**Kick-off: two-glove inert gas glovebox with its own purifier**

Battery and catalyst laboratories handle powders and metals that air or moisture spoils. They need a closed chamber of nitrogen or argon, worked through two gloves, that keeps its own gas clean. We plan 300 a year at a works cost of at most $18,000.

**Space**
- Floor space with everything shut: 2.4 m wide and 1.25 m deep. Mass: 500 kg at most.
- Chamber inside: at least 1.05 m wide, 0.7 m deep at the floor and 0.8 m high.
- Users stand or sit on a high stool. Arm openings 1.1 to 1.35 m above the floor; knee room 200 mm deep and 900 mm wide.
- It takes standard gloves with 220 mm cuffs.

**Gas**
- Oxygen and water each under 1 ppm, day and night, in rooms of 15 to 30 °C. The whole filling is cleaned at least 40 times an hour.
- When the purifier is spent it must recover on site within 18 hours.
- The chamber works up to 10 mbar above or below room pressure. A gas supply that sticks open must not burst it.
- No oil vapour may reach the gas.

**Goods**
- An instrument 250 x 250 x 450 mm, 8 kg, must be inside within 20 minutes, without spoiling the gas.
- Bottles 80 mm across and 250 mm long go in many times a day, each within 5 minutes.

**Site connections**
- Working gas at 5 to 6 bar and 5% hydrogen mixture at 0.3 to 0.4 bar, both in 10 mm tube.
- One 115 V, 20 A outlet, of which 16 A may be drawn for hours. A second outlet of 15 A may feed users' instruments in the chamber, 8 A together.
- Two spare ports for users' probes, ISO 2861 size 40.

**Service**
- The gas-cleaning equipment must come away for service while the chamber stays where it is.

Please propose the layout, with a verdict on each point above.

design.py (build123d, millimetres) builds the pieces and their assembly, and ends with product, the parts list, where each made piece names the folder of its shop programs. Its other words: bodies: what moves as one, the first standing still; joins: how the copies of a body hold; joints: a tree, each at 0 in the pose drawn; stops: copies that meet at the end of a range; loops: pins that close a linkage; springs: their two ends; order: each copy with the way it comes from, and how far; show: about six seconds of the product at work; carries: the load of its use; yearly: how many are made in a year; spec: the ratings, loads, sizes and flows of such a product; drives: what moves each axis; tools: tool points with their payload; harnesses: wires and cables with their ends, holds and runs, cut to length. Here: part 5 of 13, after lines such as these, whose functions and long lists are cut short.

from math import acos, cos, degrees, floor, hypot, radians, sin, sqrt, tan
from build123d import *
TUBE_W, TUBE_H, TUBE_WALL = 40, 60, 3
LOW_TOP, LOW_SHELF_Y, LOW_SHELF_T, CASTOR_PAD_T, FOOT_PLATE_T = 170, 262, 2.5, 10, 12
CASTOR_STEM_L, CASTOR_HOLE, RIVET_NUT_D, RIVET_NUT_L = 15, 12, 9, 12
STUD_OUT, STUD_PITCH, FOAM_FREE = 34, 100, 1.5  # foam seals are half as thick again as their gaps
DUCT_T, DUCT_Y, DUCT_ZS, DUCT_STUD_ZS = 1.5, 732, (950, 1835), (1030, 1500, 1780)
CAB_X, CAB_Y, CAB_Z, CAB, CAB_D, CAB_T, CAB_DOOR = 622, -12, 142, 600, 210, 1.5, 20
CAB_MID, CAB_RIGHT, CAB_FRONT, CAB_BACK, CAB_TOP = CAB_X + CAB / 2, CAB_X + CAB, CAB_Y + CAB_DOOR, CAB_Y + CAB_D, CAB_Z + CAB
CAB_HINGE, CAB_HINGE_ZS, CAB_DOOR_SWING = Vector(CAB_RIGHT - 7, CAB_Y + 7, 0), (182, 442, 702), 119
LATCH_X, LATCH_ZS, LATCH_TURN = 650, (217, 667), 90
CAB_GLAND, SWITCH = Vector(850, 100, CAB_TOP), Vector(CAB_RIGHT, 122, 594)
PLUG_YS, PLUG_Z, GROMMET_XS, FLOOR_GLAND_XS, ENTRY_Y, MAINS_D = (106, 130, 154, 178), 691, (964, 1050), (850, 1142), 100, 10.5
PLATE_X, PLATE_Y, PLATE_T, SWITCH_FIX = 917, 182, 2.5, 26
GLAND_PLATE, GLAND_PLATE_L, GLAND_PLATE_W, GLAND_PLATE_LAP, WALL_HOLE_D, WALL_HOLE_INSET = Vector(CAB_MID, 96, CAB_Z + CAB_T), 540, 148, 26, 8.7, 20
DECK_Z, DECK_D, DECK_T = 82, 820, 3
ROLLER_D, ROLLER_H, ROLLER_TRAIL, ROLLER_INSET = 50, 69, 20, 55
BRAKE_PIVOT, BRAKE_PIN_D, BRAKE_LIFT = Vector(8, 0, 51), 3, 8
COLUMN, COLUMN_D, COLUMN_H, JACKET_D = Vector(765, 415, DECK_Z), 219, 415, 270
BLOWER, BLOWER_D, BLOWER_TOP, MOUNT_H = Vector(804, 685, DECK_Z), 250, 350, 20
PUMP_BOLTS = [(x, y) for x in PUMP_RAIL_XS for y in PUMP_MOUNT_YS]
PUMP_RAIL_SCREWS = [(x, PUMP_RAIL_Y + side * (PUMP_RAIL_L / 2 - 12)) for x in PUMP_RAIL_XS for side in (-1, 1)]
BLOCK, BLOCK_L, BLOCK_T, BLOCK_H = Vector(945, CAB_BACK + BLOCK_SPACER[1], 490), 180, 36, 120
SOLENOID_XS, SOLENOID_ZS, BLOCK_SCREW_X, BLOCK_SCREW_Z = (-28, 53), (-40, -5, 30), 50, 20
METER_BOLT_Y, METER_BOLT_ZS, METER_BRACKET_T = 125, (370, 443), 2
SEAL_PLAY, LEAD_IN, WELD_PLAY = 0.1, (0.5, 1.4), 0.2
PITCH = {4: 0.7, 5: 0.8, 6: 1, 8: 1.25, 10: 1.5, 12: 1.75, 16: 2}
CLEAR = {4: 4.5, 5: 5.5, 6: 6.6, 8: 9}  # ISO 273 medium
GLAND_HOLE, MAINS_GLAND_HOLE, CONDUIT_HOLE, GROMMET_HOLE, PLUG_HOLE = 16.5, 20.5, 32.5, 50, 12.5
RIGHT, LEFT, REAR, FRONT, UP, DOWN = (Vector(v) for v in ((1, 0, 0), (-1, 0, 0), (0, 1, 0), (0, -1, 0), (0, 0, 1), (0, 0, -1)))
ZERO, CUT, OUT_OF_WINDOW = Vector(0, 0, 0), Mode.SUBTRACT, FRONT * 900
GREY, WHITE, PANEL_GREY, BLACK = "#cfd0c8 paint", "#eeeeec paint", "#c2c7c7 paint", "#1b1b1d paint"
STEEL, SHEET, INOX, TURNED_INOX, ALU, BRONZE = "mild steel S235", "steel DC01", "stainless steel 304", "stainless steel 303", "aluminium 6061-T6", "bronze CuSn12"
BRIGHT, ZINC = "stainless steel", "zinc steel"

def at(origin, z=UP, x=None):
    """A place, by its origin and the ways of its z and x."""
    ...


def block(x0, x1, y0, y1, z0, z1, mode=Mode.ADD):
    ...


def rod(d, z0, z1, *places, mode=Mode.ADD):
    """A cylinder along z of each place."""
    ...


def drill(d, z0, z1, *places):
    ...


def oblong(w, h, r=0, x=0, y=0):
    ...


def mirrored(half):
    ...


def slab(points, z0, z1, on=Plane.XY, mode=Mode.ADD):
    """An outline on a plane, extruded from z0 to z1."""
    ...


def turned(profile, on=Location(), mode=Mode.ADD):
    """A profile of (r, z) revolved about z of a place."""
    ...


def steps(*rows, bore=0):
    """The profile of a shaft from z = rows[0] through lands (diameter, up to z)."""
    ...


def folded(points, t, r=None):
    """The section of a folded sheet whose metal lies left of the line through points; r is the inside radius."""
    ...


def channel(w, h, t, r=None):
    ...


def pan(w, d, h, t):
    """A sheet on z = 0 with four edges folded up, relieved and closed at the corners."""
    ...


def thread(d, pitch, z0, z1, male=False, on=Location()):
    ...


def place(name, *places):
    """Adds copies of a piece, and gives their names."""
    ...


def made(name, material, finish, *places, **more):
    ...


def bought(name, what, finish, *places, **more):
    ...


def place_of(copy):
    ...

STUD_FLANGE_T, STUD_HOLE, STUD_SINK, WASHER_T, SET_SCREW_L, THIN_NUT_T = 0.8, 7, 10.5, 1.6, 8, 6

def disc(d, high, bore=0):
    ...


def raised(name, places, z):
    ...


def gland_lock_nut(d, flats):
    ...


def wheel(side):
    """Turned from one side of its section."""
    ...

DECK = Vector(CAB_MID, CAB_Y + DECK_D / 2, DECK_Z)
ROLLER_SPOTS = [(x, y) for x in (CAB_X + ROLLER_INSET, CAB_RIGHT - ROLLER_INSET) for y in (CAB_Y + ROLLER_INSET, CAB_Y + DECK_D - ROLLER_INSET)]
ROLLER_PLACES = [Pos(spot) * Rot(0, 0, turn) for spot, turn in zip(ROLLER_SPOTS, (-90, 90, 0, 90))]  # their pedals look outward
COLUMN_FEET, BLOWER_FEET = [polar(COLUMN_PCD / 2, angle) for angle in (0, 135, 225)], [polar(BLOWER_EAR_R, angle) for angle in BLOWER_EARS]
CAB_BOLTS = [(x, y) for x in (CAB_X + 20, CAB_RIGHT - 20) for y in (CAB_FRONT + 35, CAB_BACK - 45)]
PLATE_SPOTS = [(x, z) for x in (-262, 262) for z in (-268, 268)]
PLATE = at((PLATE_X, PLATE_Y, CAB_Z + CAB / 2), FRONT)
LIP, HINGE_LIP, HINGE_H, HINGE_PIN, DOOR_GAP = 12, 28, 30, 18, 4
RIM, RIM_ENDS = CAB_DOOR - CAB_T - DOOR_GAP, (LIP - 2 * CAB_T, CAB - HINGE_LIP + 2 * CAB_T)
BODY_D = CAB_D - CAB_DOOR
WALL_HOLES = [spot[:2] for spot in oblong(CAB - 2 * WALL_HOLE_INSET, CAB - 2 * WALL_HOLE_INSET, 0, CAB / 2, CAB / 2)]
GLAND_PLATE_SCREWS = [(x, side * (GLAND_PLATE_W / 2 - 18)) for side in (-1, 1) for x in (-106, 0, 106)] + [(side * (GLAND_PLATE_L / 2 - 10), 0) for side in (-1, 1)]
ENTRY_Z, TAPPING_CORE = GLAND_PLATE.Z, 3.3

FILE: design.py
def make_trolley_deck():
    with BuildPart() as part:
        pan(CAB, DECK_D, 44, DECK_T)
        for d, centre, spots in ((RIVET_NUT_D, COLUMN, COLUMN_FEET), (CLEAR[8], BLOWER, BLOWER_FEET)):
            drill(d, 0, DECK_T, *[(centre.X + x - DECK.X, DECK.Y - centre.Y - y) for x, y in spots])
        for d, spots in ((CLEAR[6], PUMP_RAIL_SCREWS), (CLEAR[8], PUMP_BOLTS), (CASTOR_HOLE, ROLLER_SPOTS)):
            drill(d, 0, DECK_T, *[(x - DECK.X, DECK.Y - y) for x, y in spots])
    return part.part


def make_castor_pad():
    with BuildPart() as part:
        slab(oblong(TUBE_W, 80, 4), 0, CASTOR_PAD_T)
        drill(10, 0, CASTOR_PAD_T)
    return part.part


def make_trolley_fork():
    half, crown, race, toe, tip = ROLLER_D / 6 + 1, ROLLER_H - 12, ROLLER_H - 4, ROLLER_D / 2 - 9, ROLLER_H + CASTOR_STEM_L
    with BuildPart() as part:
        slab([(-18, crown), (ROLLER_TRAIL - 9, toe, 5), (ROLLER_TRAIL + 11, toe, 5), (ROLLER_TRAIL + 2, crown)], -half - 2.5, half + 2.5, Plane.XZ)
        block(-ROLLER_D, ROLLER_D, -half, half, 0, crown - 3, CUT)
        rod(8, -half - 4, half + 4, at((ROLLER_TRAIL, 0, ROLLER_D / 2), REAR))
        turned([(0, crown), (19.5, crown), (19.5, race, 3), (15, race), (15, ROLLER_H), (5, ROLLER_H), (5, tip), (0, tip)])
        rod(BRAKE_PIN_D, -ROLLER_D / 4, ROLLER_D / 4, at(BRAKE_PIVOT, REAR))
    return part.part


def make_brake_pedal():
    """Trodden down, it latches with its shoe on the tyre and locks the swivel. Its tread stands out under the deck's skirt."""
    shoe = ROLLER_D - 0.3
    with BuildPart() as part:
        slab([(5, 48.5, 1), (11, 48.5), (13, shoe), (34, shoe, 8), (44.5, 38, 8), (47, 24, 3), (80, 24, 1), (80, 28, 1), (49, 28, 1), (47, 39.5, 10), (35, 52, 10), (13, 52), (10, 53.5), (5, 53.5, 1)], -9, 9, Plane.XZ)
        slab(oblong(24, 30, 6, 70), 24, 28)
        drill(BRAKE_PIN_D + 0.1, -9, 9, at(BRAKE_PIVOT, REAR))
    return part.part


def make_trolley_wheel():
    half, r = ROLLER_D / 6, ROLLER_D / 2
    return wheel([(4.1, half + 0.8), (9, half + 0.8), (11, half - 3), (r - 11, half - 3), (r - 9, half), (r, half, 5)])


SUPPORT_Y = (CAB_BOLTS[0][1] + CAB_BOLTS[1][1]) / 2


def make_cabinet_support():
    with BuildPart() as part:
        slab(folded([(34, CAB_Z - DECK_Z), (0, CAB_Z - DECK_Z), (0, 0), (34, 0)], DECK_T), SUPPORT_Y - CAB_BACK, CAB_BACK - SUPPORT_Y, Plane.XZ)
        drill(RIVET_NUT_D, 30, 61, *[(20, y - SUPPORT_Y) for x, y in CAB_BOLTS[:2]])
    return part.part


def make_cabinet_body():
    """Left side, back and right side, with a lip at each front edge whose rim stands out into the door's gasket."""
    left, right, back = at(ZERO, RIGHT), at((CAB, 0, 0), RIGHT), at((0, BODY_D, 0), FRONT)
    near, far = LIP - CAB_T, CAB - HINGE_LIP + CAB_T
    with BuildPart() as part:
        slab(folded([(far, -RIM), (far, 0), (CAB, 0), (CAB, BODY_D), (0, BODY_D), (0, 0), (near, 0), (near, -RIM)], CAB_T), CAB_T, CAB - CAB_T)
        for z in (0, CAB - LIP - WELD_PLAY):
            block(*RIM_ENDS, -RIM, CAB_T, z, z + LIP + WELD_PLAY, CUT)
        drill(PLUG_HOLE, -2, 1, right * Pos(SWITCH.Y - CAB_FRONT, SWITCH.Z - CAB_Z), *[right * Pos(y - CAB_FRONT, PLUG_Z - CAB_Z) for y in PLUG_YS])
        drill(CLEAR[4], -2, 1, *[right * Pos(SWITCH.Y - CAB_FRONT + side * SWITCH_FIX, SWITCH.Z - CAB_Z + side * SWITCH_FIX) for side in (-1, 1)])
        drill(CLEAR[6], -1, 2, *[back * Pos(BLOCK.X - CAB_X + x, BLOCK.Z + BLOCK_SCREW_Z - CAB_Z) for x in (-BLOCK_SCREW_X, BLOCK_SCREW_X)])
        drill(CLEAR[6], -1, 2, *[left * Pos(METER_BOLT_Y - CAB_FRONT, z - CAB_Z) for z in METER_BOLT_ZS])
        drill(WALL_HOLE_D, -1, 2, *[back * Pos(spot) for spot in WALL_HOLES])
        spare = left * Pos(SWITCH.Y - CAB_FRONT - 22, SWITCH.Z - CAB_Z)  # for the switch of a left-hand machine
        drill(20, -1, 2, spare)
        drill(CLEAR[4], -1, 2, *[spare * Pos(y, z) for y in (-SWITCH_FIX, SWITCH_FIX) for z in (-SWITCH_FIX, SWITCH_FIX)])
    return part.part


def cabinet_end(side):
    """Roof (side -1) or floor (side 1), with its lip and rim."""
    near, far, lip = RIM_ENDS[0] + WELD_PLAY, RIM_ENDS[1] - WELD_PLAY, side * (LIP - CAB_T)
    slab([(0, 0, 3), (near - CAB_T, 0), (near - CAB_T, 5), (far + CAB_T, 5), (far + CAB_T, 0), (CAB, 0, 3), (CAB, BODY_D, 3), (0, BODY_D, 3)], min(0, side * CAB_T), max(0, side * CAB_T))
    slab(folded([(-RIM, lip), (0, lip), (0, 0), (10, 0)][::side], CAB_T), near, far, Plane.YZ)


def in_cabinet(x, y):
    return x - CAB_X, y - CAB_FRONT


def make_cabinet_roof():
    with BuildPart() as part:
        cabinet_end(-1)
        drill(CONDUIT_HOLE, -CAB_T, 0, in_cabinet(CAB_GLAND.X, CAB_GLAND.Y))
    return part.part


def make_cabinet_floor():
    middle = Pos(in_cabinet(GLAND_PLATE.X, GLAND_PLATE.Y))
    with BuildPart() as part:
        cabinet_end(1)
        drill(CLEAR[6], 0, CAB_T, *[in_cabinet(x, y) for x, y in CAB_BOLTS])
        slab(oblong(GLAND_PLATE_L - 2 * GLAND_PLATE_LAP, GLAND_PLATE_W - 2 * GLAND_PLATE_LAP, 10), 0, CAB_T, middle, CUT)
        drill(TAPPING_CORE, 0, CAB_T, *[middle * Pos(spot) for spot in GLAND_PLATE_SCREWS])
    return part.part


def make_gland_plate():
    with BuildPart() as part:
        slab(oblong(GLAND_PLATE_L, GLAND_PLATE_W, 30), 0, CAB_T)
        drill(5, 0, CAB_T, *GLAND_PLATE_SCREWS)
        for d, xs in ((GROMMET_HOLE, GROMMET_XS), (GLAND_HOLE, FLOOR_GLAND_XS[:1]), (MAINS_GLAND_HOLE, FLOOR_GLAND_XS[1:])):
            drill(d, 0, CAB_T, *[(x - GLAND_PLATE.X, ENTRY_Y - GLAND_PLATE.Y) for x in xs])
    return part.part


def make_grommet():
    with BuildPart() as part:
        turned([(19, -3, 1), (30, -3, 2), (30, 0), (25, 0), (25, CAB_T), (30, CAB_T), (30, CAB_T + 3, 2), (19, CAB_T + 3, 1)])
    return part.part


def snap_plug(hole):
    r = hole / 2
    with BuildPart() as part:
        turned([(r - 1.45, 0), (r - 1.45, -6), (r - 0.45, -6), (r + 0.3, -CAB_T - 0.3), (r - 0.05, -CAB_T - 0.1), (r - 0.05, 0), (r + 1.75, 0), (r + 1.75, 2, 1.5), (0, 2), (0, 0)])
    return part.part


def make_blanking_plug():
    return snap_plug(PLUG_HOLE)


def make_wall_hole_plug():
    return snap_plug(WALL_HOLE_D)

def make_cabinet_door():
    with BuildPart() as part:
        pan(CAB, CAB, CAB_DOOR - 3, CAB_T)
        drill(20.2, 0, CAB_T, *[(LATCH_X - CAB_MID, z - CAB_Z - CAB / 2) for z in LATCH_ZS])
        with Locations(*[(CAB / 2, CAB_Z + (CAB + HINGE_PIN) / 2 - z, 14) for z in CAB_HINGE_ZS]):  # each notch runs on under its leaf, so that the door lifts off
            Box(6, HINGE_H + HINGE_PIN + 2, 20, mode=CUT)
    return part.part


def make_door_gasket():
    with BuildPart() as part:
        slab(oblong(CAB - 30, CAB - 14, 5, -8), 0, FOAM_FREE * DOOR_GAP)
        slab(oblong(CAB - 46, CAB - 30, 3, -8), 0, FOAM_FREE * DOOR_GAP, mode=CUT)
    return part.part


def make_hinge_leaf():
    reach = CAB_FRONT - CAB_HINGE.Y
    with BuildPart() as part:
        rod(8, -HINGE_H / 2, HINGE_H / 2)
        slab([(3, 0), (-3.5, reach), (-10.5, reach), (-3.5, 0)], -HINGE_H / 2, HINGE_H / 2)
        drill(4.1, -HINGE_H, HINGE_H)
    return part.part


def make_hinge_knuckle():
    with BuildPart() as part:
        rod(4, HINGE_H / 2 - HINGE_PIN, HINGE_H / 2 + 8)
        slab([(-4, CAB_Y + CAB_T - CAB_HINGE.Y), (3.5, CAB_Y + CAB_T - CAB_HINGE.Y), (3.5, 4, 3), (-4, 4, 3)], HINGE_H / 2, HINGE_H / 2 + 20)
    return part.part


def make_latch_housing():
    with BuildPart() as part:
        turned([(6.05, -21), (10, -21), (10, 0), (13, 0), (13, 4, 2), (6.05, 4)])
    return part.part


def make_latch_nut():
    return gland_lock_nut(20, 25)


def make_latch_insert():
    with BuildPart() as part:
        turned(steps(-CAB_DOOR - CAB_T, (12, 4.1), (15, 5.5)))
        block(-5, 5, -1.2, 1.2, 2.5, 6, CUT)
        drill(5, -CAB_DOOR - CAB_T, -12)
    return part.part


def make_latch_cam():
    with BuildPart() as part:
        slab([(-8, -3), (8, -3), (8, -2.6), (2, 0), (-2, 0), (-8, -2.6)], -25, 9, Plane.YZ)  # the ramps on its flanks and tip draw the door in
        slab([(-25, -2.4), (-21, 0), (-25, 0)], -8, 8, Plane.XZ, CUT)
        drill(CLEAR[5], -3, 0)
    return part.part


SWITCH_POLES, SWITCH_H, SWITCH_CLAMP = (-16, 0, 16), 50, 47.25  # each pole has a clamp on top and one underneath, so far from the wall


def make_main_switch():
    with BuildPart() as part:
        slab(oblong(66, 66, 3), -12, 0)
        slab(oblong(54, SWITCH_H, 3), -62, -12)
        drill(4, -10, 0, (-SWITCH_FIX, -SWITCH_FIX), (SWITCH_FIX, SWITCH_FIX))
        drill(6.2, -30, 0)
        drill(6, -62, -56, *[(x, y) for x in SWITCH_POLES for y in (-17, 17)])
        drill(6, -CLAMP_ENTRY[1], 0, *[at((x, side.Y * SWITCH_H / 2, -SWITCH_CLAMP), side) for x in SWITCH_POLES for side in (FRONT, REAR)])
    return part.part


def make_switch_shroud():
    """Covers the live terminals on top of the switch."""
    with BuildPart() as part:
        slab([(-25, 25), (25, 25), (25, 46, 8), (-25, 46, 8)], -60, -16)
        block(-23, 23, 25, 42, -58, -18, CUT)
        drill(8, 42, 46, *[at((x, 0, -SWITCH_CLAMP), REAR) for x in SWITCH_POLES])
    return part.part


def make_switch_plate():
    with BuildPart() as part:
        slab(oblong(68, 68, 4), 0, 8)
        drill(CLEAR[4], 0, 8, (-SWITCH_FIX, -SWITCH_FIX), (SWITCH_FIX, SWITCH_FIX))
        drill(6.1, 0, 8)
        drill(11, 0, 3)
    return part.part


def make_switch_knob():
    with BuildPart() as part:
        turned([(0, -28), (3, -28), (3, 1), (5, 1), (5, 2.9), (3, 2.9), (3, 8.1), (28, 8.1), (26, 22, 3), (0, 22)])
        slab(oblong(60, 14, 5), 21, 40)
    return part.part


RAIL_ZS, DUCT_ROWS, WIDE_DUCT_Z, SHORT_DUCTS = (208, 23, -131), (103, -57), -212, (-242, 23)  # from the plate's middle
LONG_FIX, TOP_RAIL_X, PROFILE_RAIL_X, INVERTER = (-200, 200), -175, 8, (175, 210)
PROFILE_RAIL_H, INVERTER_D, POLE_W = 122, 108, 5.2
PROFILE_SCREWS = [(x, z) for x in (-107, 107) for z in (-28, 28)]
DUCT_SCREWS = [(x, z) for z in (*DUCT_ROWS, WIDE_DUCT_Z) for x in LONG_FIX] + [(x, RAIL_ZS[1] + z) for x in SHORT_DUCTS for z in (-40, 40)]
INVERTER_SCREWS = [(INVERTER[0] + side * 44, INVERTER[1] - side * 50) for side in (-1, 1)]
MIDDLE_RAILS, SLOT_PITCH, DUCT_L, DUCT_W, WIDE_DUCT_W, SHORT_DUCT = (-110, 156), 12.5, 544, 46, 80, (113, 60)
CASES = {  # width, height and poles
    "Power supply": (50, 125, 5), "Controller": (120, 125, 25), "Inverter": (73, 147, 7), "Circuit breaker": (17.6, 88, 1), "Motor protector": (45, 90, 3), "Relay": (15.8, 80, 2), "Contactor": (45, 58, 5),
    **{name: (POLE_W * poles, 58, poles) for name, poles in (("Terminal block", 9), ("Neutral block", 4), ("Earth block", 5))}}
RAIL_H, CLAMP_DEPTHS, CLAMP_ENTRY = 7.5, (26, 38), (3.5, 3)  # a pole has two clamps on each side that is wired, so far ahead of the plate
RAIL_SCREWS = [(x + side * reach, RAIL_ZS[row]) for row, x, reach in ((0, TOP_RAIL_X, 45), *[(1, x, 88) for x in MIDDLE_RAILS], (2, 0, 250)) for side in (-1, 1)]
CONTROLLER_SCREWS = [(PROFILE_RAIL_X + x, RAIL_ZS[0] + z) for x, z in PROFILE_SCREWS]


def make_mounting_plate():
    with BuildPart() as part:
        slab(oblong(550, 566, 5), -PLATE_T, 0)
        drill(STUD_HOLE, -PLATE_T, 0, *PLATE_SPOTS)
        drill(4, -PLATE_T, 0, *RAIL_SCREWS, *DUCT_SCREWS, *INVERTER_SCREWS, *CONTROLLER_SCREWS)
        drill(12, -PLATE_T, 0, *[(BLOCK.X + side * BLOCK_SCREW_X - PLATE_X, BLOCK.Z + BLOCK_SCREW_Z - PLATE.position.Z) for side in (-1, 1)])  # the key's way to the valve block's screws
    return part.part


def hat_rail(length):
    """EN 60715 top-hat rail 35 x 7.5, slotted."""
    with BuildPart() as part:
        slab(mirrored([(13.5, 0), (13.5, 6.5), (17.5, 6.5), (17.5, 7.5), (12.5, 7.5), (12.5, 1)]), -length / 2, length / 2, Plane.YZ)
        with BuildSketch(), GridLocations(25, 0, length // 25, 1):
            SlotOverall(18, 4.5)
        extrude(amount=1, mode=CUT)
    return part.part


def make_top_rail():
    return hat_rail(130)


def make_middle_rail():
    return hat_rail(200)


def make_terminal_rail():
    return hat_rail(530)


def make_profile_rail():
    edge = PROFILE_RAIL_H / 2
    with BuildPart() as part:
        slab(mirrored([(edge - 4, 0), (edge - 4, 6.5), (edge, 6.5), (edge, 7.5), (edge - 7, 7.5), (edge - 7, 2), (46, 2), (46, 7), (42, 7), (42, 2)]), -116, 116, Plane.YZ)
        drill(CLEAR[4], 0, 2, *PROFILE_SCREWS)
    return part.part


def wiring_duct(length, wide, holes, branches=0):
    """A slotted duct along x; on the side of its branches the fingers are broken out."""
    with BuildPart() as part:
        slab(channel(wide - 3, 60, DUCT_T, 0.5), -length / 2, length / 2, Plane.YZ)
        with Locations((0, 0, 32)), GridLocations(SLOT_PITCH, 0, int(length / SLOT_PITCH) - 1, 1):
            Box(5, wide, 36, mode=CUT)
        with Locations((0, 0, 54)), GridLocations(0, wide - 3, 1, 2):
            Box(length, 1.6, 4, mode=CUT)
        if branches:
            with Locations(*[(SLOT_PITCH * round(x / SLOT_PITCH), branches * wide / 2, 37) for x in SHORT_DUCTS]):
                Box(3 * SLOT_PITCH, 10, 46, mode=CUT)
        drill(CLEAR[4], 0, 2, *[(x, 0) for x in holes])
    return part.part


def duct_lid(length, wide):
    half = [(wide / 2, 61.5), (wide / 2, 52), (wide / 2 - 2.3, 52), (wide / 2 - 2.3, 56), (wide / 2 - 1.5, 56), (wide / 2 - 1.5, 60)]
    with BuildPart() as part:
        slab(mirrored(half), -length / 2, length / 2, Plane.YZ)
    return part.part


def make_upper_duct():
    return wiring_duct(DUCT_L, DUCT_W, LONG_FIX, -1)


def make_middle_duct():
    return wiring_duct(DUCT_L, DUCT_W, LONG_FIX, 1)


def make_wiring_duct_lid():
    return duct_lid(DUCT_L, DUCT_W)


def make_wide_duct():
    return wiring_duct(DUCT_L, WIDE_DUCT_W, LONG_FIX)


def make_wide_duct_lid():
    return duct_lid(DUCT_L, WIDE_DUCT_W)


def make_short_duct():
    return wiring_duct(*SHORT_DUCT, (-40, 40))


def make_short_duct_lid():
    return duct_lid(*SHORT_DUCT)


def pole_x(name, number):
    wide, _, poles = CASES[name]
    return (number + 0.5) * wide / poles - wide / 2


def clamp_entries(name, sides, lift=RAIL_H):
    _, high, poles = CASES[name]
    drill(CLAMP_ENTRY[0], -CLAMP_ENTRY[1], 0, *[at((pole_x(name, k), side.Y * high / 2, depth - lift), side) for side in sides for k in range(poles) for depth in CLAMP_DEPTHS])


def rail_device(name, shoulder, nose, deep, sides=(FRONT, REAR), rail=35, screws=None):
    """The case of a device that clips on a rail, with a screw well and the wires' entries for each pole."""
    (wide, high, poles), lip = CASES[name], rail / 2
    screws = screws or poles
    slab(mirrored([(lip, 0), (lip, -1), (lip - 0.8, -1), (lip - 0.8, -4), (lip, -6), (high / 2, -6), (high / 2, shoulder), (nose / 2, shoulder), (nose / 2, deep)]), -wide / 2, wide / 2, Plane.YZ)
    drill(min(6, 0.55 * wide / screws), shoulder - 5, shoulder, *[((k + 0.5) * wide / screws - wide / 2, side * (high + nose) / 4) for k in range(screws) for side in (-1, 1)])
    clamp_entries(name, sides)


def make_power_supply():
    with BuildPart() as part:
        rail_device("Power supply", 105, 100, 115, [FRONT])
        block(-24, -2, -50, 50, 114, 115, CUT)
        with Locations((5, -18, 115)), GridLocations(6, 12, 2, 2):
            Box(2.5, 6, 4, mode=CUT)
    return part.part


def make_controller():
    """Processor, digital module and analogue module, side by side."""
    with BuildPart() as part:
        rail_device("Controller", 108, 108, 115, [FRONT], PROFILE_RAIL_H, 3)
        with Locations((0, 0, 115), (40, 0, 115)):
            Box(22, 100, 2, mode=CUT)
            with Locations((-15, 0)), GridLocations(0, 6, 1, 16):
                Box(2.5, 2.5, 1, mode=CUT)
        with Locations((-20, 0, 115), (20, 0, 115)):
            Box(1.5, CASES["Controller"][1], 16, mode=CUT)
        block(-60, -20, 1, 2, 113, 115, CUT)  # door, card slot and mode switch
        block(-47, -44, 22, 52, 110, 115, CUT)
        block(-52, -43, 6, 17, 111, 115, CUT)
        block(-49.5, -45.5, 10, 14, 111, 116)
    return part.part


def make_supply_flap():
    return make_controller_flap()


def make_controller_flap():
    with BuildPart() as part:
        slab(oblong(22, 100), 114, 115.5)
    return part.part


KEYPAD = Pos(0, 2, INVERTER_D)
KEYS, DISPLAY = [Pos(x, y, 12) for x in (-20, -7, 7, 20) for y in (-10, -24)], Pos(0, 15, 11)


def make_inverter():
    with BuildPart() as part:
        slab(oblong(100, 120, 4), 0, 2)
        drill(CLEAR[4], 0, 2, *[(x - INVERTER[0], z - INVERTER[1]) for x, z in INVERTER_SCREWS])
        slab(oblong(*CASES["Inverter"][:2], 3), 0, INVERTER_D)
        clamp_entries("Inverter", [FRONT], 0)
        block(-37, 37, -41, -40, INVERTER_D - 2, INVERTER_D, CUT)  # terminal cover
        drill(5, INVERTER_D - 3, INVERTER_D, (22, -50))
    return part.part


def make_inverter_keypad():
    with BuildPart() as part:
        slab(oblong(64, 72, 5), 0, 12)
        fillet(part.edges().group_by(Axis.Z)[-1], 2)
        slab(oblong(52, 24), 0, 1, DISPLAY, CUT)
    return part.part


def make_inverter_display():
    with BuildPart() as part:
        slab(oblong(52, 24), 0, 0.5)
    return part.part


def make_inverter_key():
    return disc(10, 2)


def make_start_key():
    return make_inverter_key()


def make_stop_key():
    return make_inverter_key()


def make_circuit_breaker():
    with BuildPart() as part:
        rail_device("Circuit breaker", 44, 45, 62)
        block(-5, 5, -8, 12, 59, 62, CUT)
    return part.part


def make_breaker_toggle():
    with BuildPart() as part:
        slab([(-2, 59), (10, 59), (13, 70, 1), (8, 71, 1)], -5, 5, Plane.YZ)
    return part.part


def make_motor_protector():
    with BuildPart() as part:
        rail_device("Motor protector", 52, 46, 70)
        turned(oblong(1, 3, 0, 5, 70), Pos(-14, 13), CUT)  # current dial
    return part.part


def make_protector_rocker():
    with BuildPart() as part:
        slab([(-6, 70), (20, 70), (20, 79, 1), (7, 74), (-6, 73, 1)], -5, 5, Plane.XZ)
    return part.part


def make_relay():
    with BuildPart() as part:
        rail_device("Relay", 42, 30, 64)
        slab([(-8, 64), (15, 64), (15, 42), (18, 42), (18, 70, 2), (-8, 66)], -5, 5, Plane.YZ)  # retaining clip
    return part.part


def make_contactor():
    with BuildPart() as part:
        rail_device("Contactor", 58, 24, 68)
        block(-11, 11, -4, 9, 64, 68, CUT)
        block(-3, 3, -2, 7, 64, 67)
    return part.part


def terminal_row(name):
    _, high, poles = CASES[name]
    with BuildPart() as part:
        rail_device(name, 42, 26, 50)
        with Locations((0, 0, 50)):
            with GridLocations(POLE_W, 8, poles, 3):
                Box(3, 4, 6, mode=CUT)
            with GridLocations(POLE_W, 0, poles - 1, 1):
                Box(0.5, high, 18, mode=CUT)
    return part.part


def make_terminal_divider():
    with BuildPart() as part:
        slab(mirrored([(17.5, 0), (17.5, -1), (16.7, -1), (16.7, -4), (17.5, -6), (29, -6), (29, 45), (15, 52)]), -0.5, 0.5, Plane.YZ)
    return part.part


def make_terminal_block():
    return terminal_row("Terminal block")


def make_neutral_block():
    return terminal_row("Neutral block")


def make_earth_block():
    return terminal_row("Earth block")


deck = made("Trolley deck", STEEL, GREY, at(DECK, DOWN))
deck_pads = made("Castor pad", STEEL, GREY, *[Pos(where.position + UP * ROLLER_H) for where in ROLLER_PLACES])
# All four are locked before the hoses are clamped on: the trolley then stays put up to 600 N
ROLLER = "swivel castor 50 mm with rubber tyre and total-lock brake, stem M10 x 15, 60 kg"
trolley_forks = bought("Trolley fork", ROLLER, ZINC, *ROLLER_PLACES, material=STEEL, grams=150, threads=[thread(10, PITCH[10], ROLLER_H, ROLLER_H + CASTOR_STEM_L, True)])
trolley_wheels = bought("Trolley wheel", ROLLER, "#3a3c40 plastic", *[where * at((ROLLER_TRAIL, 0, ROLLER_D / 2), REAR) for where in ROLLER_PLACES], material="rubber", grams=40)
brake_pedals = bought("Brake pedal", ROLLER, "black plastic", *ROLLER_PLACES, material=STEEL, grams=40)
supports = made("Cabinet support", STEEL, GREY, at((CAB_X, SUPPORT_Y, DECK_Z)), at((CAB_RIGHT, SUPPORT_Y, DECK_Z), UP, LEFT))
cab_body = made("Cabinet body", SHEET, GREY, Pos(CAB_X, CAB_FRONT, CAB_Z))
cab_floor, cab_roof = made("Cabinet floor", SHEET, GREY, Pos(CAB_X, CAB_FRONT, CAB_Z)), made("Cabinet roof", SHEET, GREY, Pos(CAB_X, CAB_FRONT, CAB_TOP))
cab_screws = place("Screw M6x12", *[Pos(x, y, CAB_Z + CAB_T) for x, y in CAB_BOLTS])
cab_nuts = raised("Rivet nut", map(place_of, cab_screws), -CAB_T)
gland_plate = made("Gland plate", SHEET, GREY, Pos(GLAND_PLATE))
gland_plate_screws = place("Tapping screw", *[Pos(GLAND_PLATE + (x, y, CAB_T)) for x, y in GLAND_PLATE_SCREWS])
grommets = bought("Grommet", "open grommet for a 50 mm hole", "black rubber", *[Pos(x, ENTRY_Y, ENTRY_Z) for x in GROMMET_XS], material="rubber EPDM")
FLOOR_GLANDS = list(zip(("Cable gland", "Mains gland"), FLOOR_GLAND_XS))
floor_glands = [place(name, at((x, ENTRY_Y, ENTRY_Z), DOWN))[0] for name, x in FLOOR_GLANDS]
floor_gland_nuts = [place(f"{name} nut", Pos(x, ENTRY_Y, ENTRY_Z + CAB_T))[0] for name, x in FLOOR_GLANDS]
cab_gland, cab_gland_nut = place("Conduit gland", Pos(CAB_GLAND)), place("Conduit nut", at(CAB_GLAND + DOWN * CAB_T, DOWN))
plugs = bought("Blanking plug", "blanking plug 12.5", "#d8d9d4 plastic", *[at((CAB_RIGHT, y, PLUG_Z), RIGHT) for y in PLUG_YS], material="LDPE")
wall_plugs = bought("Wall hole plug", "blanking plug 8.7", "black plastic", *[at((CAB_X + x, CAB_BACK, CAB_Z + z), REAR) for x, z in WALL_HOLES], material="LDPE")
DOOR_FACE = at((CAB_MID, CAB_Y, CAB_Z + CAB / 2), REAR)
cab_door = made("Cabinet door", SHEET, GREY, DOOR_FACE)
door_gasket = made("Door gasket", "foam", "#4a3d2a foam", DOOR_FACE * Pos(0, 0, CAB_T))
LATCH_NAME, SWITCH_NAME = "quarter-turn latch, double-bit", "rotary handle for a main switch"
hinge_leaves = bought("Hinge leaf", "concealed weld-on lift-off hinge, socket half", GREY, *[Pos(CAB_HINGE + UP * z) for z in CAB_HINGE_ZS], material=STEEL)
